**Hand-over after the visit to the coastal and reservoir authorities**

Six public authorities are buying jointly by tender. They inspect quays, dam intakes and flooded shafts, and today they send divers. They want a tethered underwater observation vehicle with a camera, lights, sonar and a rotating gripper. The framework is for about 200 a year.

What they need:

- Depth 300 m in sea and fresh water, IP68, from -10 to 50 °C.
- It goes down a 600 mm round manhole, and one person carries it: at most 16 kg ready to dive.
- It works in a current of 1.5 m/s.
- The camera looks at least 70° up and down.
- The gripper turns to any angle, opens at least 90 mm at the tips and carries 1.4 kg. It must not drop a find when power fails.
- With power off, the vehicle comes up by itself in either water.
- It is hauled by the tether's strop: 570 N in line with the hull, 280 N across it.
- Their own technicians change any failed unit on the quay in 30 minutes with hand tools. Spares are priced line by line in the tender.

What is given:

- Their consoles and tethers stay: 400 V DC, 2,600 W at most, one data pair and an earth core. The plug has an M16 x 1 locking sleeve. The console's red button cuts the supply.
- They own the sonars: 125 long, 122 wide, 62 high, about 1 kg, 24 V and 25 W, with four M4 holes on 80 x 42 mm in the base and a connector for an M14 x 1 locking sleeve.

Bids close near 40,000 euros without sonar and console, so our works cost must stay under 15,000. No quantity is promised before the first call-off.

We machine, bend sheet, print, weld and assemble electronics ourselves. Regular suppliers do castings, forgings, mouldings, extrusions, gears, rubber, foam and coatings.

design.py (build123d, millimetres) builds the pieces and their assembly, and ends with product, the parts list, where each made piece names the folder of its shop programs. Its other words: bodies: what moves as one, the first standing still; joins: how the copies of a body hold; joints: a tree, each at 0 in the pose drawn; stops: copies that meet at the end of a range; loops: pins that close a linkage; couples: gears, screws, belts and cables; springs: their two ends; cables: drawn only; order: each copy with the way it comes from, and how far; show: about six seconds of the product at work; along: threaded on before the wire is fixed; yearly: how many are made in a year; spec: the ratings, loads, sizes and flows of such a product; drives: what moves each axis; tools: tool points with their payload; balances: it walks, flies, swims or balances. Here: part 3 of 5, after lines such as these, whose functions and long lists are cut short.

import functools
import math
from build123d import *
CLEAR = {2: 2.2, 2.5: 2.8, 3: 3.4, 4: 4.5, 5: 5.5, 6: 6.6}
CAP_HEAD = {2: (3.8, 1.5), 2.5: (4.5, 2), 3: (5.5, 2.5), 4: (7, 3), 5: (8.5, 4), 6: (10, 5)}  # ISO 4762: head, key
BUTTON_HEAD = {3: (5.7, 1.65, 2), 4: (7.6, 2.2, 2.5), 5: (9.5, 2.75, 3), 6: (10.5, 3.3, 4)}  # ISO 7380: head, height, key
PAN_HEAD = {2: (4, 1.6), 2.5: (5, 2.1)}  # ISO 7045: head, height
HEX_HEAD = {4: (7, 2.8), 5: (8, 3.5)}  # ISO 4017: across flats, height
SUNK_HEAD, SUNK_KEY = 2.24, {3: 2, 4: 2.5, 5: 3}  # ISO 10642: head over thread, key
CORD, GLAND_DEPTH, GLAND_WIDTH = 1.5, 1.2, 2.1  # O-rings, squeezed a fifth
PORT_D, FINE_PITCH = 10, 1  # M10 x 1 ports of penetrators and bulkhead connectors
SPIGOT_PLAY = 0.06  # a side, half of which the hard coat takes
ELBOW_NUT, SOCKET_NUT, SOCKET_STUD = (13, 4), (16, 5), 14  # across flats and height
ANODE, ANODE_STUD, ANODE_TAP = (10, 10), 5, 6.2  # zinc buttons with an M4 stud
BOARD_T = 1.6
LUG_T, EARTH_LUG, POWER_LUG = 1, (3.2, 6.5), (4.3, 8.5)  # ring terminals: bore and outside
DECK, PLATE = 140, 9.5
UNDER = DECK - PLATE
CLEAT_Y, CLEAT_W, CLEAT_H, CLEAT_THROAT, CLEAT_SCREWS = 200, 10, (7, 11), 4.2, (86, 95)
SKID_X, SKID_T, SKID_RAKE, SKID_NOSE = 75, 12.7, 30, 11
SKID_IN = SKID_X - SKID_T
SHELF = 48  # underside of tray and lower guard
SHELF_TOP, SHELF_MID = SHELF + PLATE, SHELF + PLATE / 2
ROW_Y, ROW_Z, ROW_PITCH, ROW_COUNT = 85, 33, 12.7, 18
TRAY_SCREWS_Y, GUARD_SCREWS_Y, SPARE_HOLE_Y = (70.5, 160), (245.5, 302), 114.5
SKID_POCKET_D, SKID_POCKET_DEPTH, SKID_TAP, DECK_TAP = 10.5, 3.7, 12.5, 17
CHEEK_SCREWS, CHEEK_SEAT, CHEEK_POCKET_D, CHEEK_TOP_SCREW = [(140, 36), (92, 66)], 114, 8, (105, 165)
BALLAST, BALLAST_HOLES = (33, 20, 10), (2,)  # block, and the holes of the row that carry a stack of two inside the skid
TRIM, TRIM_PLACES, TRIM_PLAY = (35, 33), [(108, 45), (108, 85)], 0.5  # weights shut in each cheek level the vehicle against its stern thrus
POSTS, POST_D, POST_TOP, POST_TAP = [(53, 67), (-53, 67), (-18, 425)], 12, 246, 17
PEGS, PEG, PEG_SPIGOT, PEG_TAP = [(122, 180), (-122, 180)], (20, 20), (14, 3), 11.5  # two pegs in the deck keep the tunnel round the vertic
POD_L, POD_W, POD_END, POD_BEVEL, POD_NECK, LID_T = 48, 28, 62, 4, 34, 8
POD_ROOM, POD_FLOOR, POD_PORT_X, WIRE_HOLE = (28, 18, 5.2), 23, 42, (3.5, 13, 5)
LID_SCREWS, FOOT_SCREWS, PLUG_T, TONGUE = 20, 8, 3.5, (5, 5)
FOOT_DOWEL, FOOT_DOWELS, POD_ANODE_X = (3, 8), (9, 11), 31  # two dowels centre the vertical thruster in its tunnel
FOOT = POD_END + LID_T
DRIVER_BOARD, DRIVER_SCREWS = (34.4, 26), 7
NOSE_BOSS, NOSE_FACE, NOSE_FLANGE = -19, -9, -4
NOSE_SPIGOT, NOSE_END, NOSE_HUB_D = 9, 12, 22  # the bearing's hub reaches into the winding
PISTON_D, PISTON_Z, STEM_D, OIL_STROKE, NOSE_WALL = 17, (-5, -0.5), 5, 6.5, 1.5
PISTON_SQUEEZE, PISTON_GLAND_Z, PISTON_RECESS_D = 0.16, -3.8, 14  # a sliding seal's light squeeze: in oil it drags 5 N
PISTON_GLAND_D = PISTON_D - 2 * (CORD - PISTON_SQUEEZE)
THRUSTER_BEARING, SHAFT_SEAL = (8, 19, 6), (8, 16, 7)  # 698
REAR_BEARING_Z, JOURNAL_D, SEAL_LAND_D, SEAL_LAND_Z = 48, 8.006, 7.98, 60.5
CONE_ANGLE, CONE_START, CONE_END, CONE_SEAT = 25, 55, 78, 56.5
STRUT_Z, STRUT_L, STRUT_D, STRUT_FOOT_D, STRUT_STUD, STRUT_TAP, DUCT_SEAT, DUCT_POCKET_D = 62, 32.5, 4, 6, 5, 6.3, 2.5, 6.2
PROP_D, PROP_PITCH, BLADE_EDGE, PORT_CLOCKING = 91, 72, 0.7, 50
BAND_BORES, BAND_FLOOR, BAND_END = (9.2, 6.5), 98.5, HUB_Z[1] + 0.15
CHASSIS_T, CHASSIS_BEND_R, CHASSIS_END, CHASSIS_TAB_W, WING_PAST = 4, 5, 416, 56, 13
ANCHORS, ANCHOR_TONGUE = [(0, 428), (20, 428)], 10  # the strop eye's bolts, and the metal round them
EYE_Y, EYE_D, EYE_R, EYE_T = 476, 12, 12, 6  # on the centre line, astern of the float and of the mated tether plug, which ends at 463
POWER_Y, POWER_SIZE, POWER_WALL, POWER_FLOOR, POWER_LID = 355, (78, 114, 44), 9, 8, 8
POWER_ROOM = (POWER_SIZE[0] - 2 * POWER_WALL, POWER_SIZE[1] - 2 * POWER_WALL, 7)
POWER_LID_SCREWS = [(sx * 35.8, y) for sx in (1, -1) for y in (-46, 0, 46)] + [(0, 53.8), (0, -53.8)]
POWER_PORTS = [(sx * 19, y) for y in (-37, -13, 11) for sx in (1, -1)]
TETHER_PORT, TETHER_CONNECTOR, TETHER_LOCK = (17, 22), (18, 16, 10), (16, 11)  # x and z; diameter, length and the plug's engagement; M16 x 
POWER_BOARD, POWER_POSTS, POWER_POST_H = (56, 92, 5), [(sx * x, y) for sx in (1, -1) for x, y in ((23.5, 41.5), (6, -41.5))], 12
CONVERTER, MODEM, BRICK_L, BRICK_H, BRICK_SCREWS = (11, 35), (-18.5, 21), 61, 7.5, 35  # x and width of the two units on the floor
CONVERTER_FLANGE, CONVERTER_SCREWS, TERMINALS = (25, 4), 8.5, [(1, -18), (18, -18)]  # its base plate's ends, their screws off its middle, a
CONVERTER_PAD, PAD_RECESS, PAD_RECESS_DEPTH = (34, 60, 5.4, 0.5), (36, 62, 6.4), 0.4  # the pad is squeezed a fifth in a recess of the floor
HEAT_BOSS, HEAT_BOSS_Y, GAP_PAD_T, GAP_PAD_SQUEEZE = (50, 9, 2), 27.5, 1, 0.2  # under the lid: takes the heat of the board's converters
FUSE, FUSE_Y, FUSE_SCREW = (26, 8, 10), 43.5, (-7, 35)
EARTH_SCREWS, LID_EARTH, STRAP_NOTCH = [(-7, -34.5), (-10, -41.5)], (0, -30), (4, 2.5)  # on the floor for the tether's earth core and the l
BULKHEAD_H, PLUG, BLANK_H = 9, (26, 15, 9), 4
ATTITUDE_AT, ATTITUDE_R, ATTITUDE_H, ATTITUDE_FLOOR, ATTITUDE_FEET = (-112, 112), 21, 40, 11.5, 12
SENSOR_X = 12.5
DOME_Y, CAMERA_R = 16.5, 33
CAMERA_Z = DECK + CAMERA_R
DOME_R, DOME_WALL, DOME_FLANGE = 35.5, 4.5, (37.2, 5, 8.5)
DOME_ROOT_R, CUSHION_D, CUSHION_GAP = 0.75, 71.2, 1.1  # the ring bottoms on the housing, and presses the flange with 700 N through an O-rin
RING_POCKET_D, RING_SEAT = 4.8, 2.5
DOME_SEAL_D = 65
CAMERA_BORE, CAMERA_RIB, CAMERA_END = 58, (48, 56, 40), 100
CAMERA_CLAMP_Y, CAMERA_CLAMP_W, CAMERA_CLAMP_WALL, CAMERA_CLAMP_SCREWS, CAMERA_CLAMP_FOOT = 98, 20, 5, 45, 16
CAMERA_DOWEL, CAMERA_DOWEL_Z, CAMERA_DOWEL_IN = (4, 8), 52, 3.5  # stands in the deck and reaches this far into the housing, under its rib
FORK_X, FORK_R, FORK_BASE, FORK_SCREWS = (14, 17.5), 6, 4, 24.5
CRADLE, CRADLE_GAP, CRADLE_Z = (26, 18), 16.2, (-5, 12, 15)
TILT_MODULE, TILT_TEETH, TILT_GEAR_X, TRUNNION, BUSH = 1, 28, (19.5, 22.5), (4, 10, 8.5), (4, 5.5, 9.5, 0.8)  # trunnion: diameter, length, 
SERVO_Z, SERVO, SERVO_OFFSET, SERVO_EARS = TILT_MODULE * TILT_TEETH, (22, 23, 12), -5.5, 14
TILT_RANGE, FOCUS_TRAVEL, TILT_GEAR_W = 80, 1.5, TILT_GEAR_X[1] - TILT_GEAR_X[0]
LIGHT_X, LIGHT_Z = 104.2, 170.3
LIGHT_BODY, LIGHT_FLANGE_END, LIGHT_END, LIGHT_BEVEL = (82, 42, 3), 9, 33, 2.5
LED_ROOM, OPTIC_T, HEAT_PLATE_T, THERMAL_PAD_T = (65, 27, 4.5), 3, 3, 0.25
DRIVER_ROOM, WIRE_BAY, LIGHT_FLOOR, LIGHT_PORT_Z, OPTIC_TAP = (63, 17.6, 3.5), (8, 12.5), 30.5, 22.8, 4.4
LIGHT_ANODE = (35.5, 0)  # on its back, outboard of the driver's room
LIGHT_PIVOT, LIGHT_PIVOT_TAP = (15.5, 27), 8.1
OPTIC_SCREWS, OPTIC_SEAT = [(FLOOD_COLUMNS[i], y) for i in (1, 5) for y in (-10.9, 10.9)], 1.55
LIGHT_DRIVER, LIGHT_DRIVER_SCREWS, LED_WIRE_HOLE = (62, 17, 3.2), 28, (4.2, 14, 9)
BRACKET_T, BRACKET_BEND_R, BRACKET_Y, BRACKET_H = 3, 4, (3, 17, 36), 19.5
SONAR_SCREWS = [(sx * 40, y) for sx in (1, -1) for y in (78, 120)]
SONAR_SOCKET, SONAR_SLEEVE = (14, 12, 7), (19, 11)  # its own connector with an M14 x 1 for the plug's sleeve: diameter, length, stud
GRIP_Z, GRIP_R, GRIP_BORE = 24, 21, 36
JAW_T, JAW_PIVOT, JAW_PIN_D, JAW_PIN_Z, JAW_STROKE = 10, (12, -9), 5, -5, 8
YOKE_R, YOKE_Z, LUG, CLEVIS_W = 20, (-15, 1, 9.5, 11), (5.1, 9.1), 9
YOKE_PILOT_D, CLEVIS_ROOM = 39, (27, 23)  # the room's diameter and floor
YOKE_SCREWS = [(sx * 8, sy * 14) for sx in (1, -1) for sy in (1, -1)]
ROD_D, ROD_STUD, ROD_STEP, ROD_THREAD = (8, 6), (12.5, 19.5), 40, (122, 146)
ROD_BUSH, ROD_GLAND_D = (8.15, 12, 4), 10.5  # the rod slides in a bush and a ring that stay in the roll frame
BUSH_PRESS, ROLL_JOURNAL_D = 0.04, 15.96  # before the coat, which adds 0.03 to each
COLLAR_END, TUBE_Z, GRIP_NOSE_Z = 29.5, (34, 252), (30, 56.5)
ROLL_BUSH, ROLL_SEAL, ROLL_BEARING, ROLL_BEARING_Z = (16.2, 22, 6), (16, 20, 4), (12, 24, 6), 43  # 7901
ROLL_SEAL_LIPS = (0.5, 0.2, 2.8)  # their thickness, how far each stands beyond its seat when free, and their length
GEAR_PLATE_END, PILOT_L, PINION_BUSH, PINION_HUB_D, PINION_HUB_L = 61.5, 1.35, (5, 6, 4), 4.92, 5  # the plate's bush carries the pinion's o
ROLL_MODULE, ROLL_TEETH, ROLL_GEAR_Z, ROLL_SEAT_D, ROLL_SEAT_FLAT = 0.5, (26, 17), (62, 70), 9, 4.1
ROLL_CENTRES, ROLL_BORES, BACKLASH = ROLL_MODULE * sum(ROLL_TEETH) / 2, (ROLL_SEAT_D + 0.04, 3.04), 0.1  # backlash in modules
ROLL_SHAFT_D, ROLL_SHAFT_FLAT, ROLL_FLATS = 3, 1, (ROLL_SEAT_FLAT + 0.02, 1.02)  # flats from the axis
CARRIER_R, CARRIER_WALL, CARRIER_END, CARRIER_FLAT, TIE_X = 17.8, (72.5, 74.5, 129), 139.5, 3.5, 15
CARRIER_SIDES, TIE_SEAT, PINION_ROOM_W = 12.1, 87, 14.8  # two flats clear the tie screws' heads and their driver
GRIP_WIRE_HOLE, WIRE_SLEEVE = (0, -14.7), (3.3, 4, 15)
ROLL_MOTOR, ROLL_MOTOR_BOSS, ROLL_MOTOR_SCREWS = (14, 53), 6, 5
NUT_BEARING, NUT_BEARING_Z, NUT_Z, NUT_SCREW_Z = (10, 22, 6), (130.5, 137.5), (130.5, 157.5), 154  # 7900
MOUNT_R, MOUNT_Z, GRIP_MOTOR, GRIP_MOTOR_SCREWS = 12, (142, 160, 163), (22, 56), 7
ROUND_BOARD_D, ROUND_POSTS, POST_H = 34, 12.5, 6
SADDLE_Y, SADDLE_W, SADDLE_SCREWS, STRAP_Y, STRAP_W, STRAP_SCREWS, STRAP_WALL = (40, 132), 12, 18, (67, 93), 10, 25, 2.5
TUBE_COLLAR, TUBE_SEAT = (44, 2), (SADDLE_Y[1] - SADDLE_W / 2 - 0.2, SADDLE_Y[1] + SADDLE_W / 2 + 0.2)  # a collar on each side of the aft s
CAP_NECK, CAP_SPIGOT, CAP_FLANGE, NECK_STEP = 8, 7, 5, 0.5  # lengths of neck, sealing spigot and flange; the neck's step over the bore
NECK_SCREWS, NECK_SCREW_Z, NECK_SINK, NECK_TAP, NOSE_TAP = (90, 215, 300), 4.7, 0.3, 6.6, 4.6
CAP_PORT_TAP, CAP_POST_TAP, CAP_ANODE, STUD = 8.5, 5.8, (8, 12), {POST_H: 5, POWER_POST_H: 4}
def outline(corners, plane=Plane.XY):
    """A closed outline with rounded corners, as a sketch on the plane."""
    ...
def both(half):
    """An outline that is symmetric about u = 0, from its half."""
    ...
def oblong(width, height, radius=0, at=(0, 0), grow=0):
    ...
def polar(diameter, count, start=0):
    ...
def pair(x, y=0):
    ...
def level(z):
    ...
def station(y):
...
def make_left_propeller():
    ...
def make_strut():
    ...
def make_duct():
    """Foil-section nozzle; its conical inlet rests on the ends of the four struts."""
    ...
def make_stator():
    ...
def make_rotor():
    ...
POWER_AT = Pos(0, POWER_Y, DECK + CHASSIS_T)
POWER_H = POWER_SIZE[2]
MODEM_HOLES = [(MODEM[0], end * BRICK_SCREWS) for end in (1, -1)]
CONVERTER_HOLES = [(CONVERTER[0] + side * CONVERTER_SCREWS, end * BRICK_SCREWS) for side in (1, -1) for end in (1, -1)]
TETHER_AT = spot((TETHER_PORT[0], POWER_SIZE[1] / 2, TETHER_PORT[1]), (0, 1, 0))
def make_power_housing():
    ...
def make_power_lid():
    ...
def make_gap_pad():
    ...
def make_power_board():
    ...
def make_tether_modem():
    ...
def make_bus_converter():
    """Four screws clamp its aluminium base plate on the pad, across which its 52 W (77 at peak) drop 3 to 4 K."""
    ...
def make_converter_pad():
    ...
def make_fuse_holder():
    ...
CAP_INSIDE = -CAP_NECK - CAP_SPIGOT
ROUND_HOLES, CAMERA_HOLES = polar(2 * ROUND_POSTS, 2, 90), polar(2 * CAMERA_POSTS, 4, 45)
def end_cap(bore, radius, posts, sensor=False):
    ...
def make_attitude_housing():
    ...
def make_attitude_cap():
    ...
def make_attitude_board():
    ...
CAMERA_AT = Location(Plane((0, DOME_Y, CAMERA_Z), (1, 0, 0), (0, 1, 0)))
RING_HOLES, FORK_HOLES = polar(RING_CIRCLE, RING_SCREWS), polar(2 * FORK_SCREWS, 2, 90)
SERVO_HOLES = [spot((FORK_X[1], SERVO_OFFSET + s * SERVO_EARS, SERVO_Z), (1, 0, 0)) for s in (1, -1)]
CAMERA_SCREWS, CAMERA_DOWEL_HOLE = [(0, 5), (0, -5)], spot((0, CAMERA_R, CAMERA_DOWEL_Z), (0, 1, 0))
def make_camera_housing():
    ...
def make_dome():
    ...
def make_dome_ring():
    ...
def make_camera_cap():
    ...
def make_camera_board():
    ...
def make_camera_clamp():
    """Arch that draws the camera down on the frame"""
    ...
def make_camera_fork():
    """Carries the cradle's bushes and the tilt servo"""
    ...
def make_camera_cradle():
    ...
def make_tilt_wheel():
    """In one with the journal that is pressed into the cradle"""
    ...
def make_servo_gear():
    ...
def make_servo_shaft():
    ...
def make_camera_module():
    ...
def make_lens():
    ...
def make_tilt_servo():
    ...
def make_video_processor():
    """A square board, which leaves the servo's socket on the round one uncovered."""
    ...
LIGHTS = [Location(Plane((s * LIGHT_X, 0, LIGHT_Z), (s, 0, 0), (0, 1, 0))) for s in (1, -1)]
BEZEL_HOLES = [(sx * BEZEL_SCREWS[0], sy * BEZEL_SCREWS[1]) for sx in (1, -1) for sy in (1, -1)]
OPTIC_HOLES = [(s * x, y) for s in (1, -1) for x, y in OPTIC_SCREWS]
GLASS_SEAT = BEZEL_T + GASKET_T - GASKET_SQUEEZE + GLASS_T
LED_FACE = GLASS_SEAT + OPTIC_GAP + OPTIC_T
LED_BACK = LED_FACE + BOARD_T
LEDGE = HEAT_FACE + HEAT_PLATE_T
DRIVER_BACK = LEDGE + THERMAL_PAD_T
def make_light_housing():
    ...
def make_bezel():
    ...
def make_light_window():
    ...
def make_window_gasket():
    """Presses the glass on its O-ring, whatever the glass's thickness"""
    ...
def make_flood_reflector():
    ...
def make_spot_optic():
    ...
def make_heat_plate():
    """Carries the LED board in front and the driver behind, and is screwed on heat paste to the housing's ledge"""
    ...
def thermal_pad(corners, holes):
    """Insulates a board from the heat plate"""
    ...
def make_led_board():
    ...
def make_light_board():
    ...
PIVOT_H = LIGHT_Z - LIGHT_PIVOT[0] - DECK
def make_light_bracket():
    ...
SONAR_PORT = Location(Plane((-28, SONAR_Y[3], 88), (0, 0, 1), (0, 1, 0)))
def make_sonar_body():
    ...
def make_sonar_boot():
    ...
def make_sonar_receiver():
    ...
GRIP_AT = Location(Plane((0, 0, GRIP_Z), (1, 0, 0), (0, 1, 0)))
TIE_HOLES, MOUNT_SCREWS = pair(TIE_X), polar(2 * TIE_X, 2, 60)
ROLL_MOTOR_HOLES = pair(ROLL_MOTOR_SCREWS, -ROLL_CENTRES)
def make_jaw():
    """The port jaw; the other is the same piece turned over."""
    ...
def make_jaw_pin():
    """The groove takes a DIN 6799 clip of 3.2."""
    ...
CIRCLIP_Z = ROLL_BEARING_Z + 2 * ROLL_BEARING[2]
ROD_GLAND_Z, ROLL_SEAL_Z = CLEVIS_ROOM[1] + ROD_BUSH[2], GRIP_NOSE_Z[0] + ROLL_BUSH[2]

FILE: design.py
def make_roll_frame():
    """Its hard-coated journal turns in the nose's bush and seal."""
    face, rim, pilot, journal, shaft, seat = *YOKE_Z[2:], YOKE_PILOT_D / 2, ROLL_JOURNAL_D / 2, ROLL_BEARING[0] / 2, ROLL_SEAT_D / 2
    bore, tail, end, room, floor = ROD_D[0] / 2 + 0.1, ROD_D[1] / 2 + 0.15, ROLL_GEAR_Z[1] + 0.5, CLEVIS_ROOM[0] / 2, CLEVIS_ROOM[1]
    bush, groove = (ROD_BUSH[1] - BUSH_PRESS) / 2, ROD_GLAND_D / 2
    with BuildPart() as frame:
        turn([(room, face), (pilot - 0.3, face), (pilot, face + 0.3), (pilot, rim + 0.1), (GRIP_R - 0.5, rim + 0.1), (GRIP_R, rim + 0.6), (GRIP_R, COLLAR_END - 0.6), (GRIP_R - 0.6, COLLAR_END),
              (journal, COLLAR_END), (journal, ROLL_BEARING_Z - 2), (7.3, ROLL_BEARING_Z), (shaft, ROLL_BEARING_Z),
              (shaft, CIRCLIP_Z), (5.75, CIRCLIP_Z), (5.75, CIRCLIP_Z + 1.1), (shaft, CIRCLIP_Z + 1.1), (shaft, ROLL_GEAR_Z[0] - 0.4), (shaft - 0.4, ROLL_GEAR_Z[0]), (seat, ROLL_GEAR_Z[0]),
              (seat, end - 0.4), (seat - 0.4, end), (tail, end), (tail, ROD_STEP + 1), (bore, ROD_STEP + 0.4), (bore, ROD_GLAND_Z + GLAND_WIDTH), (groove, ROD_GLAND_Z + GLAND_WIDTH),
              (groove, ROD_GLAND_Z), (bush, ROD_GLAND_Z), (bush, floor + 0.4), (bush + 0.4, floor), (room, floor)])
        block(-seat, seat, -ROLL_SEAT_FLAT, -shaft, ROLL_GEAR_Z[0], end, Mode.SUBTRACT)
        tap(spots(face, YOKE_SCREWS, -1), 3, 8.3)
    return frame.part


def plain_bush(bore, outside, length):
    with BuildPart() as bush:
        turn([(bore / 2, 0.3), (bore / 2 + 0.3, 0), (outside / 2 - 0.3, 0), (outside / 2, 0.3), (outside / 2, length - 0.3), (outside / 2 - 0.3, length), (bore / 2 + 0.3, length), (bore / 2, length - 0.3)])
    return bush.part


def make_roll_bush():
    return plain_bush(*ROLL_BUSH)


def make_rod_bush():
    return plain_bush(*ROD_BUSH)


NOSE_GLAND_Z = TUBE_Z[0] + CAP_NECK + 4


def make_gripper_nose():
    """The bush keeps the rotary seal in its seat; the three screws in the neck take the roll torque."""
    (front, end), mouth = GRIP_NOSE_Z, TUBE_Z[0]
    spigot, bore, seal, lip = GRIP_BORE / 2 - SPIGOT_PLAY, ROLL_BEARING[1] / 2 + 0.01, ROLL_SEAL[1] / 2, ROLL_SEAL[0] / 2 + 0.15
    bush, back = (ROLL_BUSH[1] - BUSH_PRESS) / 2, ROLL_SEAL_Z + ROLL_SEAL[2] + 0.1
    with BuildPart() as nose:
        turn([(bush + 0.4, front), (GRIP_R - 0.6, front), (GRIP_R, front + 0.6), (GRIP_R, mouth), (spigot + NECK_STEP, mouth), (spigot + NECK_STEP, mouth + CAP_NECK - 1),
              (spigot, mouth + CAP_NECK - 0.5), *gland(spigot, GRIP_BORE / 2 - GLAND_DEPTH, NOSE_GLAND_Z), (spigot, end - 0.5), (spigot - 0.5, end),
              (bore + 0.4, end), (bore, end - 0.4), (bore, ROLL_BEARING_Z), (10.5, ROLL_BEARING_Z), (10.5, ROLL_BEARING_Z - 0.8), (lip, ROLL_BEARING_Z - 0.8),
              (lip, back), (seal, back), (seal, ROLL_SEAL_Z + 0.6), (seal + 0.3, ROLL_SEAL_Z), (bush, ROLL_SEAL_Z), (bush, front + 0.4)])
        tap(spots(end, TIE_HOLES), 3, 5.4)
        tap(neck_screws(GRIP_BORE / 2 + NECK_STEP, mouth, -1), 3, NOSE_TAP)
    return nose.part


def make_gripper_tube():
    front, back = TUBE_Z
    with BuildPart() as tube:
        turn([(GRIP_R - 0.4, front), (GRIP_R, front + 0.4), (GRIP_R, back - 0.4), (GRIP_R - 0.4, back), *cap_mouth(GRIP_BORE, back), *cap_mouth(GRIP_BORE, front, -1)[::-1]])
        for z, side in zip(TUBE_SEAT, (-1, 1)):
            turn([(GRIP_R - 1, z), (TUBE_COLLAR[0] / 2, z), (TUBE_COLLAR[0] / 2, z + side * TUBE_COLLAR[1]), (GRIP_R - 1, z + side * TUBE_COLLAR[1])])
        mouth_holes(GRIP_R, front, -1)
        mouth_holes(GRIP_R, back)
    return tube.part


def make_tail_cap():
    return end_cap(GRIP_BORE, GRIP_R, ROUND_HOLES)


def pilot(face):
    """Corners of a short pilot ring that stands forward of a face, in a bore of the roll bearings' size."""
    radius, tip = ROLL_BEARING[1] / 2 - 0.03, face - PILOT_L
    return [(10.5, tip), (radius - 0.3, tip), (radius, tip + 0.3), (radius, face)]


def make_gear_plate():
    """Keeps the roll bearings in the nose, and holds the bush for the pinion's hub"""
    face, end, bore, floor = GRIP_NOSE_Z[1], GEAR_PLATE_END, ROLL_BEARING[1] / 2 + 0.01, GEAR_PLATE_END - PILOT_L - 0.15
    hole = ROLL_BEARING[0] / 2 + 0.4
    with BuildPart() as plate:
        turn([*pilot(face), (CARRIER_R, face), (CARRIER_R, end), (bore + 0.3, end), (bore, end - 0.3), (bore, floor), (hole, floor), (hole, face), (10.5, face)])
        drill(spots(end, TIE_HOLES), CLEAR[3], end - face)
        drill(spots(end, [(0, -ROLL_CENTRES)]), PINION_BUSH[1] - 0.03, end - face + PILOT_L)
    return plate.part


def make_drive_carrier():
    """Holds the roll motor on its flat, and takes the rod's pull from the drive nut's forward bearing"""
    face, (room, wall, back), seat = GEAR_PLATE_END, CARRIER_WALL, NUT_BEARING_Z[0]
    bore, rod, slot = NUT_BEARING[1] / 2 + 0.01, ROD_D[1] / 2 + 0.2, ROLL_MOTOR_BOSS + 0.04
    with BuildPart() as carrier:
        turn([*pilot(face), (CARRIER_R, face), (CARRIER_R, CARRIER_END), (bore + 0.4, CARRIER_END),
              (bore, CARRIER_END - 0.4), (bore, seat), (9.5, seat), (9.5, NUT_Z[0] - 0.5), (rod, NUT_Z[0] - 0.5), (rod, room), (10.5, room)])
        block(-20, 20, -CARRIER_FLAT, -20, wall, back, Mode.SUBTRACT)
        extrude(outline(oblong(2 * rod + 0.6, back - wall - 8, rod + 0.2, (0, (wall + back) / 2)), station(rod + 0.3)), 10, mode=Mode.SUBTRACT)
        for side in (1, -1):
            block(side * CARRIER_SIDES, side * 20, -20, 20, TIE_SEAT, CARRIER_END, Mode.SUBTRACT)
        block(-PINION_ROOM_W / 2, PINION_ROOM_W / 2, 0, -20, face - PILOT_L, room, Mode.SUBTRACT)
        extrude(outline(oblong(slot, slot + 10, slot / 2 - 0.01, (0, -ROLL_CENTRES - 5)), level(room)), wall - room, mode=Mode.SUBTRACT)
        drill(spots(TIE_SEAT, TIE_HOLES), CLEAR[3], TIE_SEAT - face)
        tap(spots(CARRIER_END, MOUNT_SCREWS), 3, 6.3)
        drill(spots(wall, ROLL_MOTOR_HOLES), CLEAR[2], wall - room)
        drill(spots(CARRIER_END, [GRIP_WIRE_HOLE]), 4, CARRIER_END - back)
    return carrier.part


def make_motor_mount():
    """The drive nut's aft bearing centres it on the carrier"""
    (flange, wall, end), bore, seat = MOUNT_Z, NUT_BEARING[1] / 2 + 0.01, NUT_BEARING_Z[1] + NUT_BEARING[2] + 0.05
    with BuildPart() as mount:
        turn([(bore + 0.4, CARRIER_END), (CARRIER_R, CARRIER_END), (CARRIER_R, flange), (MOUNT_R, flange), (MOUNT_R, end), (5, end), (5, wall), (9.5, wall), (9.5, seat), (bore, seat),
              (bore, CARRIER_END + 0.4)])
        drill(spots(flange, MOUNT_SCREWS), CLEAR[3], flange - CARRIER_END)
        drill(spots(flange, [GRIP_WIRE_HOLE]), 4, flange - CARRIER_END)
        drill(spots(end, pair(GRIP_MOTOR_SCREWS)), CLEAR[2], end - wall)
        drill([spot((0, MOUNT_R, NUT_SCREW_Z), (0, 1, 0))], 4, 4)
    return mount.part


NUT_R, NUT_COLLAR_R, MOTOR_SHAFT = 4.9, 6.75, (4, 0.5, 150.5)  # shaft, its flat and its end


def make_drive_nut():
    """Its collar lies between the two bearings"""
    (front, end), seat, shoulder, aft = NUT_Z, NUT_BEARING[0] / 2 + 0.003, NUT_BEARING_Z[0] + NUT_BEARING[2], NUT_BEARING_Z[1]
    with BuildPart() as nut:
        turn([(0, front), (seat - 0.4, front), (seat, front + 0.4), (seat, shoulder), (NUT_COLLAR_R, shoulder), (NUT_COLLAR_R, aft), (seat, aft), (seat, aft + NUT_BEARING[2]),
              (NUT_R, aft + NUT_BEARING[2] + 0.5), (NUT_R, end), (0, end)])
        tap(spots(front, [(0, 0)], -1), ROD_D[1], ROD_THREAD[1] - front + 1.5)
        drill(spots(end, [(0, 0)]), MOTOR_SHAFT[0] + 0.02, 8, MOTOR_SHAFT[0] + 0.6)
        tap([spot((0, NUT_R, NUT_SCREW_Z), (0, 1, 0))], 3, NUT_R, blind=False)
    return nut.part


def make_roll_wheel():
    return spur_gear(ROLL_MODULE, ROLL_TEETH[0], ROLL_GEAR_Z[1] - ROLL_GEAR_Z[0], ROLL_BORES[0], ROLL_FLATS[0])


def make_roll_pinion():
    """In one with the hub that runs in the gear plate's bush"""
    width, hub, bore = ROLL_GEAR_Z[1] - ROLL_GEAR_Z[0], PINION_HUB_D / 2, ROLL_BORES[1]
    teeth = spur_gear(ROLL_MODULE, ROLL_TEETH[1], width)
    with BuildPart() as pinion:
        add(teeth)
        turn([(0, -PINION_HUB_L), (hub - 0.3, -PINION_HUB_L), (hub, 0.3 - PINION_HUB_L), (hub, 0), (0, 0)])
        disc(bore, -PINION_HUB_L, width, mode=Mode.SUBTRACT)
        bore_flat(bore, ROLL_FLATS[1], -PINION_HUB_L, width)
        turn([(0, -PINION_HUB_L), (bore / 2 + 0.3, -PINION_HUB_L), (0, bore / 2 + 0.3 - PINION_HUB_L)], Mode.SUBTRACT)
    return pinion.part


def make_roll_motor_shaft():
    with BuildPart() as shaft:
        disc(ROLL_SHAFT_D, ROLL_GEAR_Z[0], CARRIER_WALL[1] + 5)
        block(ROLL_SHAFT_FLAT, ROLL_SHAFT_D, -ROLL_SHAFT_D, ROLL_SHAFT_D, ROLL_GEAR_Z[0], CARRIER_WALL[0], Mode.SUBTRACT)
    return shaft.part


def make_roll_motor():
    (diameter, length), face, at = ROLL_MOTOR, CARRIER_WALL[1], (0, -ROLL_CENTRES)
    with BuildPart() as motor:
        disc(diameter, face, face + length, at)
        disc(ROLL_MOTOR_BOSS, face - 1, face, at)
        disc(ROLL_SHAFT_D + 0.05, face - 1, face + 5, at, Mode.SUBTRACT)
        drill(spots(face, ROLL_MOTOR_HOLES, -1), 2, 4)
    return motor.part


def make_grip_motor():
    face = MOUNT_Z[2]
    with BuildPart() as motor:
        disc(GRIP_MOTOR[0], face, face + GRIP_MOTOR[1])
        disc(9.96, face - 2, face)
        disc(MOTOR_SHAFT[0] + 0.05, face - 2, face + 6, mode=Mode.SUBTRACT)
        drill(spots(face, pair(GRIP_MOTOR_SCREWS), -1), 2, 4)
    return motor.part


def make_grip_motor_shaft():
    d, flat, end = MOTOR_SHAFT
    with BuildPart() as shaft:
        disc(d, end, MOUNT_Z[2] + 6)
        block(-d, d, d / 2 - flat, d, end, NUT_Z[1] + 1, Mode.SUBTRACT)
    return shaft.part


def make_gripper_board():
    return circuit_board(ROUND_BOARD_D, ROUND_HOLES, 3.2)


MOUNT_H, SADDLE_TAP, STRAP_TAP = SHELF - GRIP_Z, 7.6, 11.1
SADDLE_HOLES = [spot((x, MOUNT_H, 0), (0, 1, 0)) for x, _ in pair(SADDLE_SCREWS)]
STRAP_HOLES = [spot((x, MOUNT_H - 0.5, 0), (0, 1, 0)) for x, _ in pair(STRAP_SCREWS)]


def make_saddle():
    low = MOUNT_H - 11
    with BuildPart() as saddle:
        extrude(outline(both([(SADDLE_SCREWS + 4, low), (SADDLE_SCREWS + 8, MOUNT_H)])), SADDLE_W / 2, both=True)
        disc(2 * GRIP_R, -SADDLE_W, SADDLE_W, mode=Mode.SUBTRACT)
        tap(SADDLE_HOLES, 4, SADDLE_TAP)
    return saddle.part


def make_strap():
    """Its legs stop short of the tray, so the screws draw the gripper into the saddles."""
    top, outer, leg = MOUNT_H - 0.5, GRIP_R + STRAP_WALL, STRAP_SCREWS + 4
    with BuildPart() as strap:
        extrude(outline(both([(outer, -outer, outer - 0.01), (outer, 2, 4), (leg, 8, 2), (leg, top)])), STRAP_W / 2, both=True)
        block(-GRIP_R, GRIP_R, 0, top, -STRAP_W, STRAP_W, Mode.SUBTRACT)
        disc(2 * GRIP_R, -STRAP_W, STRAP_W, mode=Mode.SUBTRACT)
        tap(STRAP_HOLES, 4, STRAP_TAP)
    return strap.part


# ================================================================ standard parts
def shank(size, length):
    turn([(0, 0), (size / 2, 0), (size / 2, 0.12 * size - length), (0.38 * size, -length), (0, -length)])


def hexagon(across_flats, z0, z1, mode=Mode.ADD):
    extrude(outline(polar(across_flats / math.cos(math.radians(30)), 6), level(z0)), z1 - z0, mode=mode)

@functools.cache
def screw(standard, size, length):
    with BuildPart() as part:
        shank(size, length)
        if standard == "ISO4762":
            head, key = CAP_HEAD[size]
            turn([(0, 0), (head / 2, 0), (head / 2, 0.9 * size), (head / 2 - 0.08 * size, size), (0, size)])
            hexagon(key, 0.45 * size, size, Mode.SUBTRACT)
        elif standard == "ISO7380":
            head, height, key = BUTTON_HEAD[size]
            turn([(0, 0), (head / 2, 0), (head / 2, 0.15 * height), (0.45 * head, 0.4 * height), (0.32 * head, 0.8 * height), (0.2 * head + 0.1, height), (0, height)])
            hexagon(key, 0.35 * height, height, Mode.SUBTRACT)
        elif standard == "ISO10642":
            turn([(0, 0), (SUNK_HEAD * size / 2, 0), (0, -SUNK_HEAD * size / 2)])
            hexagon(SUNK_KEY[size], -0.44 * size, 0, Mode.SUBTRACT)
        elif standard == "ISO4017":
            hexagon(HEX_HEAD[size][0], 0, HEX_HEAD[size][1])
        elif standard == "ISO7045":
            head, height = PAN_HEAD[size]
            turn([(0, 0), (head / 2, 0), (head / 2, 0.45 * height), (0.3 * head, height), (0, height)])
            for x, y in ((0.25 * head, 0.06 * head), (0.06 * head, 0.25 * head)):
                block(-x, x, -y, y, 0.4 * height, height, Mode.SUBTRACT)
        else:
            hexagon(size / 2, -0.5 * size, 0, Mode.SUBTRACT)
    return part.part


@functools.cache
def make_roll_seal():
    """A U that opens toward the sea; its spring, which spreads the two lips, is left out"""
    (inner, outer), width, (lip, spread, heel) = (d / 2 for d in ROLL_SEAL[:2]), ROLL_SEAL[2], ROLL_SEAL_LIPS
    with BuildPart() as seal:
        turn([(inner + 0.05, width), (inner + 0.05, heel), (inner - spread, 0.9), (inner + 0.1, 0), (inner + lip, 0), (inner + lip, heel),
              (outer - lip, heel), (outer - lip, 0), (outer - 0.1, 0), (outer + spread, 0.9), (outer - 0.05, heel), (outer - 0.05, width)])
    return seal.part


def ring(bore, outside, width, edge=0):
    """A washer, a bearing's ring, a seal or a pin, standing on z = 0."""
    with BuildPart() as part:
        disc(outside, 0, width)
        if bore:
            disc(bore, 0, width, mode=Mode.SUBTRACT)
        if edge:
            chamfer(part.edges().filter_by(GeomType.CIRCLE), edge)
    return part.part


def inner_ring(bore, outside, width):
    return ring(bore, round(bore + 0.32 * (outside - bore), 1), width, 0.3)


def outer_ring(bore, outside, width):
    return ring(round(bore + 0.32 * (outside - bore), 1) + 0.2, outside, width, 0.3)


@functools.cache
def o_ring(bore):
    with BuildPart() as part:
        Torus((bore + CORD) / 2, CORD / 2)
    return part.part


def laid_o_ring(size):
    """An O-ring as it lies in the groove round an oblong opening."""
    path = outline(oblong(*size, grow=2)).outer_wire()
    with BuildPart() as part:
        with BuildSketch(Plane(path @ 0, z_dir=path % 0)):
            Circle(CORD / 2)
        sweep(path=path)
    return part.part


def make_lock_nut():
    with BuildPart() as nut:
        hexagon(10, 0, 5.2)
        turn([(0, 5.2), (4.7, 5.2), (4, 7), (0, 7)])
        disc(6, 0, 7, mode=Mode.SUBTRACT)
    return nut.part


def clip(groove, outside, thickness):
    with BuildPart() as part:
        disc(outside, 0, thickness)
        disc(groove, 0, thickness, mode=Mode.SUBTRACT)
        block(0, outside, -0.42 * groove, 0.42 * groove, 0, thickness, Mode.SUBTRACT)
    return part.part


@functools.cache
def standoff(height):
    with BuildPart() as part:
        hexagon(5.5, 0, height)
        shank(3, STUD[height])
        drill(spots(height, [(0, 0)]), 3, 4.5)
    return part.part


def make_bush():
    bore, sleeve, flange, thickness = BUSH
    with BuildPart() as bush:
        turn([(bore / 2 + 0.02, -thickness), (flange / 2, -thickness), (flange / 2, 0), (sleeve / 2, 0), (sleeve / 2, FORK_X[1] - FORK_X[0]), (bore / 2 + 0.02, FORK_X[1] - FORK_X[0])])
    return bush.part


def make_thumb_screw():
    with BuildPart() as knob:
        shank(5, 15)
        turn([(0, 0), (8.5, 0), (8.5, 3), (9.5, 3), (9.5, 8), (5, 10, 12), (0, 10)])
    return knob.part


ELBOW_NECK, ELBOW_REACH, PLUG_REACH = ELBOW_NUT[1] + 0.5, 15, 18
ELBOW_H, SONAR_PLUG_H = ELBOW_NECK + 4, 7.5


def make_lead_elbow():
    """Right-angle penetrator on an adjustable stud: it is screwed in, turned back to point its lead, which leaves along +x, and locked."""
    with BuildPart() as elbow:
        disc(PORT_D, -7, ELBOW_NECK)
        turn([(0, ELBOW_NECK), (6, ELBOW_NECK), (6, ELBOW_H + 4.5, 2), (0, ELBOW_H + 4.5)])
        turn([(0, 0), (3.9, 0), (3.4, ELBOW_REACH), (0, ELBOW_REACH)], plane=Plane((0, 0, ELBOW_H), (0, 1, 0), (1, 0, 0)))
    return elbow.part


def make_elbow_nut():
    """Locks the elbow; the seal ring in its washer closes on the port's face and the stud's plain neck, and is not drawn"""
    with BuildPart() as nut:
        disc(15, 0, 1)
        hexagon(ELBOW_NUT[0], 1, ELBOW_NUT[1])
        disc(PORT_D, 0, ELBOW_NUT[1], mode=Mode.SUBTRACT)
    return nut.part


def make_socket_nut():
    with BuildPart() as nut:
        hexagon(SOCKET_NUT[0], 0, SOCKET_NUT[1])
        disc(PORT_D, 0, SOCKET_NUT[1], mode=Mode.SUBTRACT)
    return nut.part


def make_anode():
    diameter, height = ANODE
    with BuildPart() as anode:
        shank(4, ANODE_STUD)
        turn([(0, 0), (diameter / 2, 0), (diameter / 2, height, 1.5), (0, height)])
    return anode.part


def bulkhead(diameter, height, stud):
    """Wet-mateable socket; the D shape of its mouth clocks the plug."""
    with BuildPart() as socket:
        disc(PORT_D, -stud, 0)
        turn([(0, 0), (diameter / 2, 0), (diameter / 2, height, 1), (0, height)])
        plug_nose(height, Mode.SUBTRACT)
    return socket.part


def plug_nose(z, mode=Mode.ADD, length=5):
    extrude(outline([(-4, -4, 3.9), (4, -4, 1), (4, 4, 1), (-4, 4, 3.9)], level(z)), -length, mode=mode)


def lead_plug(stacking):
    length, width, height = PLUG
    with BuildPart() as plug:
        extrude(outline([(PLUG_REACH - length, -width / 2, 5), (PLUG_REACH, -4, 1), (PLUG_REACH, 4, 1), (PLUG_REACH - length, width / 2, 5)]), height)
        plug_nose(0)
        if stacking:
            plug_nose(height, Mode.SUBTRACT)
    return plug.part


def make_blanking_plug():
    with BuildPart() as plug:
        turn([(0, 0), (7, 0), (7, BLANK_H, 1), (0, BLANK_H)])
        plug_nose(0)
    return plug.part


def sealing_plug(head):
    """An M5 plug or sensor with a bonded seal under its hexagon."""
    with BuildPart() as plug:
        shank(5, 5.5)
        hexagon(7, 0, head)
    return plug.part


def make_sonar_plug():
    """Right-angle plug; its lead leaves along +x."""
    height, collar = PLUG[2], SONAR_SOCKET[0] / 2 - 1
    with BuildPart() as plug:
        turn([(0, 0), (collar, 0), (collar, 1.5), (5, 1.5), (5, SONAR_PLUG_H + height / 2, 2), (0, SONAR_PLUG_H + height / 2)])
        turn([(0, 0), (3.9, 0), (3.4, ELBOW_REACH), (0, ELBOW_REACH)], plane=Plane((0, 0, SONAR_PLUG_H), (0, 1, 0), (1, 0, 0)))
        plug_nose(0)
    return plug.part


def make_plug_sleeve():
    """Captive on the sonar plug's collar, which it draws onto the socket."""
    (outside, length), thread_r = SONAR_SLEEVE, SONAR_SOCKET[0] / 2
    with BuildPart() as sleeve:
        turn([(thread_r, 3 - length), (outside / 2, 3 - length), (outside / 2, 3, 1), (5.2, 3), (5.2, 1.5), (thread_r, 1.5)])
    return sleeve.part


def make_tether_connector():
    (diameter, length, engaged), (lock, threaded) = TETHER_CONNECTOR, TETHER_LOCK
    with BuildPart() as connector:
        disc(PORT_D, -7, 0)
        turn([(0, 0), (diameter / 2, 0), (diameter / 2, length - threaded), (lock / 2, length - threaded), (lock / 2, length - 0.7), (lock / 2 - 0.7, length), (0, length)])
        plug_nose(length, Mode.SUBTRACT, engaged)
    return connector.part


# ================================================================ places
def within(frames, places):
    return [frame * place for frame in frames for place in places]


def up(z):
    return Pos(0, 0, z)


def flipped(z):
    return Pos(0, 0, z) * Rot(180, 0, 0)


def on_x(x, y=0, z=0, way=1):
    """Its z lies along x, its x along z."""
    return Location(Plane((x, y, z), (0, 0, 1), (way, 0, 0)))


GLAND_MID = GLAND_WIDTH / 2
CAP_GLAND = CAP_INSIDE + 1.5 + GLAND_MID
BEARING_PLACES = [up(NOSE_END - THRUSTER_BEARING[2]), up(REAR_BEARING_Z), up(REAR_BEARING_Z + THRUSTER_BEARING[2])]
BRACKETS = [Pos(s * LIGHT_X, 0, DECK) for s in (1, -1)]
CLEATS = [Pos(0, CLEAT_Y, DECK) * Rot(0, 0, a) for a in (0, 180)]
ATTITUDE = Pos(*ATTITUDE_AT, DECK)
CAPS = [CAMERA_AT * up(CAMERA_END), GRIP_AT * up(TUBE_Z[1]), ATTITUDE * up(ATTITUDE_H)]
CAP_RADII = [CAMERA_R, GRIP_R, ATTITUDE_R]
CAP_POSTS = [CAMERA_HOLES, ROUND_HOLES, ROUND_HOLES]
CAP_BOARD = CAP_INSIDE - POST_H
PROCESSOR_Z = CAP_BOARD - BOARD_T - POST_H
LID_AT = POWER_AT * up(POWER_H)
PORT_PLACES = [LID_AT * Pos(x, y, POWER_LID) * Rot(0, 0, 0 if x > 0 else 180) for x, y in POWER_PORTS]
BUS_PLUGS = [(2, 0), (3, 0), (4, 0), (5, 0), (2, 1), (3, 1), (4, 1)]  # port and tier
BLANKED = {port: k for k, (port, _) in enumerate(BUS_PLUGS)}  # the top plug of each stack
ELBOWS = [*(THRUSTERS[k] * Pos(POD_PORT_X, 0, 0) * Rot(180, 0, 90 * (k == 2)) for k in range(3)),
          *(light * on_x(-LIGHT_BODY[0] / 2, 0, LIGHT_PORT_Z, -1) for light in LIGHTS),
          CAPS[0] * up(CAP_FLANGE), CAPS[1] * up(CAP_FLANGE) * Rot(0, 0, -60), CAPS[2] * up(CAP_FLANGE)]
SONAR_PLUG_AT = SONAR_PORT * up(SONAR_SOCKET[1])
FLOOR_AT = POWER_AT * up(POWER_FLOOR)
EARTHS = [*within([FLOOR_AT], spots(0, EARTH_SCREWS)), *within([LID_AT], spots(0, [LID_EARTH], -1))]
ANODES = [*(t * Pos(POD_ANODE_X, 0, POD_L) for t in THRUSTERS), *(cap * Pos(*CAP_ANODE, CAP_FLANGE) for cap in CAPS), LID_AT * Pos(0, HEAT_BOSS_Y, POWER_LID),
          *within(LIGHTS, spots(LIGHT_END, [LIGHT_ANODE]))]
CAP_SCREWS = [[cap * p for p in neck_screws(radius - NECK_SINK)] for cap, radius in zip(CAPS, CAP_RADII)]
NOSE_SCREWS = within([GRIP_AT], neck_screws(GRIP_R - NECK_SINK, TUBE_Z[0], -1))
BALLASTS = [Location(Plane((s * SKID_IN, ROW_Y + k * ROW_PITCH, ROW_Z), (0, 1, 0), (-s, 0, 0))) for s in (1, -1) for k in BALLAST_HOLES]
JAW_PINS = [GRIP_AT * Location(Plane((x, -LUG[1], z), (0, 0, -1), (0, -1, 0))) for x, z in [*pair(*JAW_PIVOT), (0, JAW_PIN_Z)]]
UPRIGHT = lambda y, z: Location(Plane((0, y, z), (1, 0, 0), (0, -1, 0)))
SERVO_AT = CAMERA_AT * on_x(TILT_GEAR_X[0], 0, SERVO_Z) * Rot(0, 0, 180 / TILT_TEETH)
ROLL_AXIS = GRIP_AT * Pos(0, -ROLL_CENTRES, 0)

if __name__ == "__main__":
    post, ballast, strut, duct, saddle, strap, jaw, jaw_pin = make_float_post(), make_ballast(), make_strut(), make_duct(), make_saddle(), make_strap(), make_jaw(), make_jaw_pin()
    housing, pod_lid, nose, cone, shaft = make_thruster_housing(), make_pod_lid(), make_thruster_nose(), make_thruster_cone(), make_thruster_shaft()
    collet, band, right_propeller, indicator, spring = make_collet(), make_collet_band(), make_right_propeller(), make_oil_indicator(), make_compensator_spring()
    stator, rotor, thruster_board, pod_seal, lock_nut = make_stator(), make_rotor(), make_thruster_board(), laid_o_ring(POD_OPENING), make_lock_nut()
    light_housing, bezel, window, reflector, optic = make_light_housing(), make_bezel(), make_light_window(), make_flood_reflector(), make_spot_optic()
    heat_plate, led_board, light_board, bracket, window_seal = make_heat_plate(), make_led_board(), make_light_board(), make_light_bracket(), laid_o_ring(LED_ROOM)
    led_pad, driver_pad = thermal_pad(oblong(*LED_ROOM, grow=-0.2), OPTIC_HOLES), thermal_pad(oblong(*LIGHT_DRIVER), pair(LIGHT_DRIVER_SCREWS))
    bush, thumb_screw, elbow, e_clip = make_bush(), make_thumb_screw(), make_lead_elbow(), clip(3.2, 7, 0.6)
    socket, bus_plug, network_plug, oil_plug = bulkhead(16, BULKHEAD_H, SOCKET_STUD), lead_plug(True), lead_plug(False), sealing_plug(3)
    elbow_nut, socket_nut, anode, gasket = make_elbow_nut(), make_socket_nut(), make_anode(), make_window_gasket()
    cleat, blanking_plug, large_washer, trim_weight = make_lead_cleat(), make_blanking_plug(), ring(6.4, 18, 1.6), make_trim_weight()
    peg, capacitor_board, earth_lug, power_lug = make_float_peg(), make_capacitor_board(), ring(*EARTH_LUG, LUG_T), ring(*POWER_LUG, LUG_T)
    assembly = Compound(children=[
        Pos() * make_frame(),  # Frame-1
        Pos() * make_port_skid(),  # Port skid-1
        Pos() * make_starboard_skid(),  # Starboard skid-1
        Pos() * make_port_cheek(),  # Port cheek-1
        Pos() * make_starboard_cheek(),  # Starboard cheek-1
        Pos() * make_payload_tray(),  # Payload tray-1
        Pos() * make_lower_guard(),  # Lower guard-1
        Pos() * make_stern_chassis(),  # Stern chassis-1
        Pos() * make_float(),  # Float-1
        *[p * post for p in spots(DECK, POSTS)],  # Float post
        *[p * thumb_screw for p in spots(POST_TOP, POSTS)],  # Thumb screw
        *[p * screw("ISO10642", 5, 25) for p in spots(UNDER, POSTS, -1)],  # Post screw
        *[p * peg for p in spots(DECK, PEGS)],  # Float peg
        *[p * screw("ISO10642", 5, 20) for p in spots(UNDER, PEGS, -1)],  # Peg screw
        *[p * screw("ISO10642", 5, 25) for p in spots(DECK, DECK_SCREWS)],  # Deck screw
        *[p * screw("ISO4762", 4, 25) for p in spots(CHEEK_SEAT, [p for hole in CHEEK_SCREWS for p in pair(*hole)], -1)],  # Cheek screw
        *[p * screw("ISO7380", 5, 20) for s in (1, -1) for p in skid_face(s, TRAY_SCREWS_Y + GUARD_SCREWS_Y, SHELF_MID, SKID_X - SKID_POCKET_DEPTH)],  # Skid screw
        *[Pos(s * x, y, UNDER - TRIM[1] - TRIM_PLAY) * trim_weight for s in (1, -1) for x, y in TRIM_PLACES],  # Trim weight
        *[p * up(k * BALLAST[2]) * ballast for p in BALLASTS for k in (0, 1)],  # Ballast
        *[p * up(2 * BALLAST[2]) * screw("ISO4017", 5, 30) for p in BALLASTS],  # Ballast screw
        up(DECK + CHASSIS_T) * make_strop_eye(),  # Strop eye-1
        *[p * screw("ISO7380", 6, 30) for p in spots(DECK + CHASSIS_T + EYE_T, ANCHORS)],  # Anchor bolt
        *[p * large_washer for p in spots(UNDER, ANCHORS, -1)],  # Anchor washer
        *[p * lock_nut for p in spots(UNDER - 1.6, ANCHORS, -1)],  # Anchor nut
        *[p * cleat for p in CLEATS],  # Lead cleat
        *[p * screw("ISO4762", 4, 16) for p in within(CLEATS, CLEAT_PLACES)],  # Cleat screw

        *[t * housing for t in THRUSTERS],  # Thruster housing
        *[t * stator for t in THRUSTERS],  # Thruster stator
        *[t * rotor for t in THRUSTERS],  # Thruster rotor
        *[t * shaft for t in THRUSTERS],  # Thruster shaft
        *[p * inner_ring(*THRUSTER_BEARING) for p in within(THRUSTERS, BEARING_PLACES)],  # Thruster bearing inner
        *[p * outer_ring(*THRUSTER_BEARING) for p in within(THRUSTERS, BEARING_PLACES)],  # Thruster bearing outer
        *[t * nose for t in THRUSTERS],  # Thruster nose
        *[t * up(2 + GLAND_MID) * o_ring(33.5) for t in THRUSTERS],  # Nose O-ring
        *[p * screw("ISO4762", 2.5, 10) for p in within(THRUSTERS, spots(NOSE_FLANGE, CAP_HOLES, -1))],  # Nose screw
        *[t * indicator for t in THRUSTERS],  # Oil indicator
        *[t * up(PISTON_GLAND_Z + GLAND_MID) * o_ring(PISTON_GLAND_D) for t in THRUSTERS],  # Piston O-ring
        *[t * up(NOSE_BOSS + NOSE_WALL) * spring for t in THRUSTERS],  # Compensator spring
        *[t * cone for t in THRUSTERS],  # Thruster cone
        *[t * up(REAR_BEARING_Z + 0.8 + GLAND_MID) * o_ring(32.5) for t in THRUSTERS],  # Cone O-ring
        *[t * up(CONE_END - SHAFT_SEAL[2]) * ring(SHAFT_SEAL[0] - 0.3, *SHAFT_SEAL[1:], 0.3) for t in THRUSTERS],  # Shaft seal
        *[p * screw("ISO4762", 2.5, 10) for p in within(THRUSTERS, spots(CONE_SEAT, CAP_HOLES))],  # Cone screw
        *[t * pod_lid for t in THRUSTERS],  # Pod lid
        *[t * Location(POD_FACE) * up(-GLAND_DEPTH / 2) * pod_seal for t in THRUSTERS],  # Pod O-ring
        *[p * screw("ISO4762", 3, 10) for p in within(THRUSTERS, pod_end(FOOT - 3.5, LID_SCREWS))],  # Pod screw
        *[t * DRIVER_AT * thruster_board for t in THRUSTERS],  # Thruster board
        *[t * DRIVER_AT * Pos(0, s * DRIVER_SCREWS, BOARD_T) * screw("ISO7045", 2, 5) for t in THRUSTERS for s in (1, -1)],  # Driver screw
        *[t * CAPACITOR_AT * capacitor_board for t in THRUSTERS],  # Capacitor board
        *[t * CAPACITOR_AT * p * screw("ISO7045", 2, 5) for t in THRUSTERS for p in spots(0, CAPACITOR_HOLES, -1)],  # Capacitor screw
        *[t * Pos(POD_PORT_X, 0, POD_L) * oil_plug for t in THRUSTERS],  # Oil plug
        *[p * screw("ISO4017", 4, 10) for p in within(THRUSTERS, pod_end(FOOT + CHASSIS_T, FOOT_SCREWS))],  # Foot screw
        *[THRUSTERS[2] * p * up(-FOOT_DOWEL[1]) * ring(0, *FOOT_DOWEL, 0.3) for p in foot_dowels(FOOT + CHASSIS_T)],  # Foot dowel
        *[t * collet for t in THRUSTERS],  # Collet
        THRUSTERS[0] * Rot(0, 0, PORT_CLOCKING) * band,  # Black band-1
        *[t * band for t in THRUSTERS[1:]],  # Stainless band
        THRUSTERS[0] * Rot(0, 0, PORT_CLOCKING) * make_left_propeller(),  # Left propeller-1
        *[t * right_propeller for t in THRUSTERS[1:]],  # Right propeller
        *[t * up(BAND_END) * large_washer for t in THRUSTERS],  # Propeller washer
        *[t * up(BAND_END + 1.6) * lock_nut for t in THRUSTERS],  # Propeller nut
        *[p * strut for p in within(THRUSTERS[:2], STRUTS)],  # Strut
        *[t * duct for t in THRUSTERS[:2]],  # Duct
        *[p * up(STRUT_L + DUCT_SEAT) * screw("ISO7380", 3, 8) for p in within(THRUSTERS[:2], STRUTS)],  # Duct screw
        *[p * elbow for p in ELBOWS],  # Lead elbow
        *[p * elbow_nut for p in ELBOWS],  # Elbow nut
        *[p * anode for p in ANODES],  # Anode

        POWER_AT * make_power_housing(),  # Power housing-1
        LID_AT * make_power_lid(),  # Power lid-1
        LID_AT * up(-GLAND_DEPTH / 2) * laid_o_ring(POWER_ROOM),  # Power O-ring-1
        *[LID_AT * p * screw("ISO4762", 3, 14) for p in spots(POWER_LID, POWER_LID_SCREWS)],  # Lid screw
        *[p * screw("ISO10642", 4, 25) for p in spots(UNDER, POWER_HOLES, -1)],  # Power screw
        FLOOR_AT * up(-PAD_RECESS_DEPTH) * make_converter_pad(),  # Converter thermal pad-1
        FLOOR_AT * make_bus_converter(),  # Bus converter-1
        *[FLOOR_AT * p * screw("ISO4762", 3, 8) for p in spots(CONVERTER_FLANGE[1], CONVERTER_HOLES)],  # Converter screw
        *[FLOOR_AT * p * power_lug for p in spots(BRICK_H, TERMINALS)],  # Power lug
        *[FLOOR_AT * p * screw("ISO7380", 4, 6) for p in spots(BRICK_H + LUG_T, TERMINALS)],  # Terminal screw
        FLOOR_AT * make_tether_modem(),  # Tether modem-1
        FLOOR_AT * make_fuse_holder(),  # Tether fuse-1
        *[FLOOR_AT * p * screw("ISO4762", 3, 6) for p in spots(2.5, [*MODEM_HOLES, FUSE_SCREW])],  # Floor screw
        *[p * earth_lug for p in EARTHS],  # Earth lug
        *[p * up(LUG_T) * screw("ISO4762", 3, 5) for p in EARTHS],  # Earth screw
        *[LID_AT * p * standoff(POWER_POST_H) for p in spots(0, POWER_POSTS, -1)],  # Long standoff
        LID_AT * flipped(-POWER_POST_H) * make_power_board(),  # Power board-1
        LID_AT * up(-POWER_POST_H) * make_gap_pad(),  # Gap pad-1
        *[LID_AT * p * screw("ISO4762", 3, 5) for p in spots(-POWER_POST_H - BOARD_T, POWER_POSTS, -1)],  # Power board screw
        *[p * socket for p in PORT_PLACES[:2]],  # Network socket
        *[p * socket for p in PORT_PLACES[2:]],  # Bus socket
        *[p * flipped(-POWER_LID) * socket_nut for p in PORT_PLACES],  # Socket nut
        *[p * up(BULKHEAD_H) * network_plug for p in PORT_PLACES[:2]],  # Network plug
        *[PORT_PLACES[k] * up(BULKHEAD_H + tier * PLUG[2]) * bus_plug for k, tier in BUS_PLUGS],  # Bus plug
        *[PORT_PLACES[port] * up(BULKHEAD_H + (BUS_PLUGS[k][1] + 1) * PLUG[2]) * blanking_plug for port, k in BLANKED.items()],  # Blanking plug
        POWER_AT * TETHER_AT * make_tether_connector(),  # Tether connector-1

        *[cap * p * standoff(POST_H) for cap, holes in zip(CAPS, CAP_POSTS) for p in spots(CAP_INSIDE, holes, -1)],  # Standoff
        *[CAPS[0] * p * standoff(POST_H) for p in spots(CAP_BOARD - BOARD_T, CAMERA_HOLES, -1)],  # Standoff
        *[CAPS[0] * p * screw("ISO4762", 3, 5) for p in spots(PROCESSOR_Z - BOARD_T, CAMERA_HOLES, -1)],  # Board screw
        *[cap * p * screw("ISO4762", 3, 5) for cap in CAPS[1:] for p in spots(CAP_BOARD - BOARD_T, ROUND_HOLES, -1)],  # Board screw
        *[cap * up(CAP_GLAND) * o_ring(33.5) for cap in CAPS[1:]],  # Cap O-ring
        *[p * screw("ISO10642", 3, 8) for places in CAP_SCREWS for p in places],  # Cap screw
        ATTITUDE * make_attitude_housing(),  # Attitude housing-1
        CAPS[2] * make_attitude_cap(),  # Attitude cap-1
        CAPS[2] * flipped(CAP_BOARD) * make_attitude_board(),  # Attitude board-1
        CAPS[2] * Pos(-SENSOR_X, 0, CAP_FLANGE) * sealing_plug(6),  # Depth sensor-1
        *[p * screw("ISO10642", 4, 16) for p in spots(UNDER, ATTITUDE_HOLES, -1)],  # Attitude screw

        CAMERA_AT * make_camera_housing(),  # Camera housing-1
        CAMERA_AT * make_dome(),  # Dome-1
        CAMERA_AT * make_dome_ring(),  # Dome ring-1
        CAMERA_AT * up(DOME_FLANGE[2] + GLAND_DEPTH / 2) * o_ring(DOME_SEAL_D),  # Dome O-ring-1
        CAMERA_AT * up(DOME_FLANGE[1] - CORD / 2) * o_ring(CUSHION_D),  # Dome cushion-1
        *[CAMERA_AT * p * screw("ISO4762", 2.5, 12) for p in spots(RING_SEAT, RING_HOLES, -1)],  # Ring screw
        CAPS[0] * make_camera_cap(),  # Camera cap-1
        CAPS[0] * up(CAP_GLAND) * o_ring(55.5),  # Camera O-ring-1
        CAPS[0] * flipped(CAP_BOARD) * make_camera_board(),  # Camera board-1
        CAPS[0] * flipped(PROCESSOR_Z) * make_video_processor(),  # Video processor-1
        CAMERA_AT * make_camera_fork(),  # Camera fork-1
        *[CAMERA_AT * p * screw("ISO4762", 3, 10) for p in spots(CAMERA_RIB[0] - FORK_BASE, FORK_HOLES, -1)],  # Fork screw
        *[CAMERA_AT * on_x(s * FORK_X[0], way=s) * bush for s in (1, -1)],  # Tilt bush
        CAMERA_AT * make_camera_cradle(),  # Camera cradle-1
        CAMERA_AT * on_x(-TRUNNION[2], way=-1) * ring(0, *TRUNNION[:2], 0.4),  # Trunnion-1
        CAMERA_AT * make_camera_module(),  # Camera module-1
        CAMERA_AT * make_lens(),  # Lens-1
        *[CAMERA_AT * p * screw("ISO7045", 2, 6) for p in spots(CRADLE_Z[2], CAMERA_SCREWS)],  # Camera screw
        CAMERA_AT * make_tilt_servo(),  # Tilt servo-1
        SERVO_AT * make_servo_shaft(),  # Servo shaft-1
        *[CAMERA_AT * p * screw("ISO7045", 2, 6) for p in SERVO_HOLES],  # Servo screw
        CAMERA_AT * on_x(TILT_GEAR_X[0]) * make_tilt_wheel(),  # Tilt wheel-1
        SERVO_AT * make_servo_gear(),  # Servo gear-1
        SERVO_AT * up(TILT_GEAR_W) * ring(2.7, 6, 0.5),  # Gear washer-1
        SERVO_AT * up(TILT_GEAR_W + 0.5) * screw("ISO7045", 2.5, 5),  # Gear screw-1
        CAMERA_DOWEL_AT * ring(0, *CAMERA_DOWEL, 0.4),  # Camera dowel-1
        UPRIGHT(CAMERA_CLAMP_Y, CAMERA_Z) * make_camera_clamp(),  # Camera clamp-1
        *[p * screw("ISO4762", 4, 25) for p in spots(DECK + 0.5 + CAMERA_CLAMP_FOOT, pair(CAMERA_CLAMP_SCREWS, CAMERA_CLAMP_Y))],  # Clamp screw

        *[light * light_housing for light in LIGHTS],  # Light housing
        *[light * bezel for light in LIGHTS],  # Bezel
        *[light * window for light in LIGHTS],  # Light window
        *[light * gasket for light in LIGHTS],  # Window gasket

        *[light * up(GLASS_SEAT + GLAND_DEPTH / 2) * window_seal for light in LIGHTS],  # Window O-ring
        *[p * screw("ISO10642", 3, 8) for p in within(LIGHTS, spots(0, BEZEL_HOLES, -1))],  # Bezel screw
        *[light * reflector for light in LIGHTS],  # Flood reflector
        *[light * optic for light in LIGHTS],  # Spot optic
        *[light * flipped(LED_BACK) * led_board for light in LIGHTS],  # LED board
        *[light * up(LED_BACK) * led_pad for light in LIGHTS],  # LED thermal pad
        *[light * heat_plate for light in LIGHTS],  # Heat plate
        *[p * screw("ISO7045", 2, 10) for p in within(LIGHTS, spots(LED_FACE - OPTIC_T + OPTIC_SEAT, OPTIC_HOLES, -1))],  # Optic screw
        *[light * up(LEDGE) * driver_pad for light in LIGHTS],  # Driver thermal pad
        *[light * up(DRIVER_BACK) * light_board for light in LIGHTS],  # Light board
        *[p * screw("ISO7045", 2, 4) for p in within(LIGHTS, spots(DRIVER_BACK + BOARD_T, pair(LIGHT_DRIVER_SCREWS)))],  # Light board screw
        *[p * bracket for p in BRACKETS],  # Light bracket
        *[p * on_x(s * (LIGHT_BODY[0] / 2 + BRACKET_T), LIGHT_PIVOT[1], PIVOT_H, s) * screw("ISO7380", 4, 10) for p in BRACKETS for s in (1, -1)],  # Light screw
        *[p * screw("ISO7380", 4, 12) for p in spots(DECK + BRACKET_T, BRACKET_HOLES)],  # Bracket screw

        Pos() * make_sonar_body(),  # Sonar body-1
        Pos() * make_sonar_boot(),  # Sonar boot-1
        Pos() * make_sonar_receiver(),  # Sonar receiver-1
        SONAR_PORT * bulkhead(*SONAR_SOCKET),  # Sonar socket-1
        SONAR_PLUG_AT * make_sonar_plug(),  # Sonar plug-1
        SONAR_PLUG_AT * make_plug_sleeve(),  # Plug sleeve-1
        *[p * screw("ISO4762", 4, 16) for p in spots(SHELF, SONAR_SCREWS, -1)],  # Sonar screw

        GRIP_AT * make_gripper_tube(),  # Gripper tube-1
        GRIP_AT * make_gripper_nose(),  # Gripper nose-1
        GRIP_AT * up(NOSE_GLAND_Z + GLAND_MID) * o_ring(33.5),  # Gripper O-ring-1
        GRIP_AT * up(GRIP_NOSE_Z[0]) * make_roll_bush(),  # Roll bush-1
        CAPS[1] * make_tail_cap(),  # Tail cap-1
        *[p * screw("ISO10642", 3, 6) for p in NOSE_SCREWS],  # Tube screw
        CAPS[1] * flipped(CAP_BOARD) * make_gripper_board(),  # Gripper board-1
        GRIP_AT * make_roll_frame(),  # Roll frame-1
        GRIP_AT * up(ROLL_SEAL_Z + 0.1) * make_roll_seal(),  # Roll seal-1
        *[GRIP_AT * up(ROLL_BEARING_Z + k * ROLL_BEARING[2]) * inner_ring(*ROLL_BEARING) for k in (0, 1)],  # Roll bearing inner
        *[GRIP_AT * up(ROLL_BEARING_Z + k * ROLL_BEARING[2]) * outer_ring(*ROLL_BEARING) for k in (0, 1)],  # Roll bearing outer
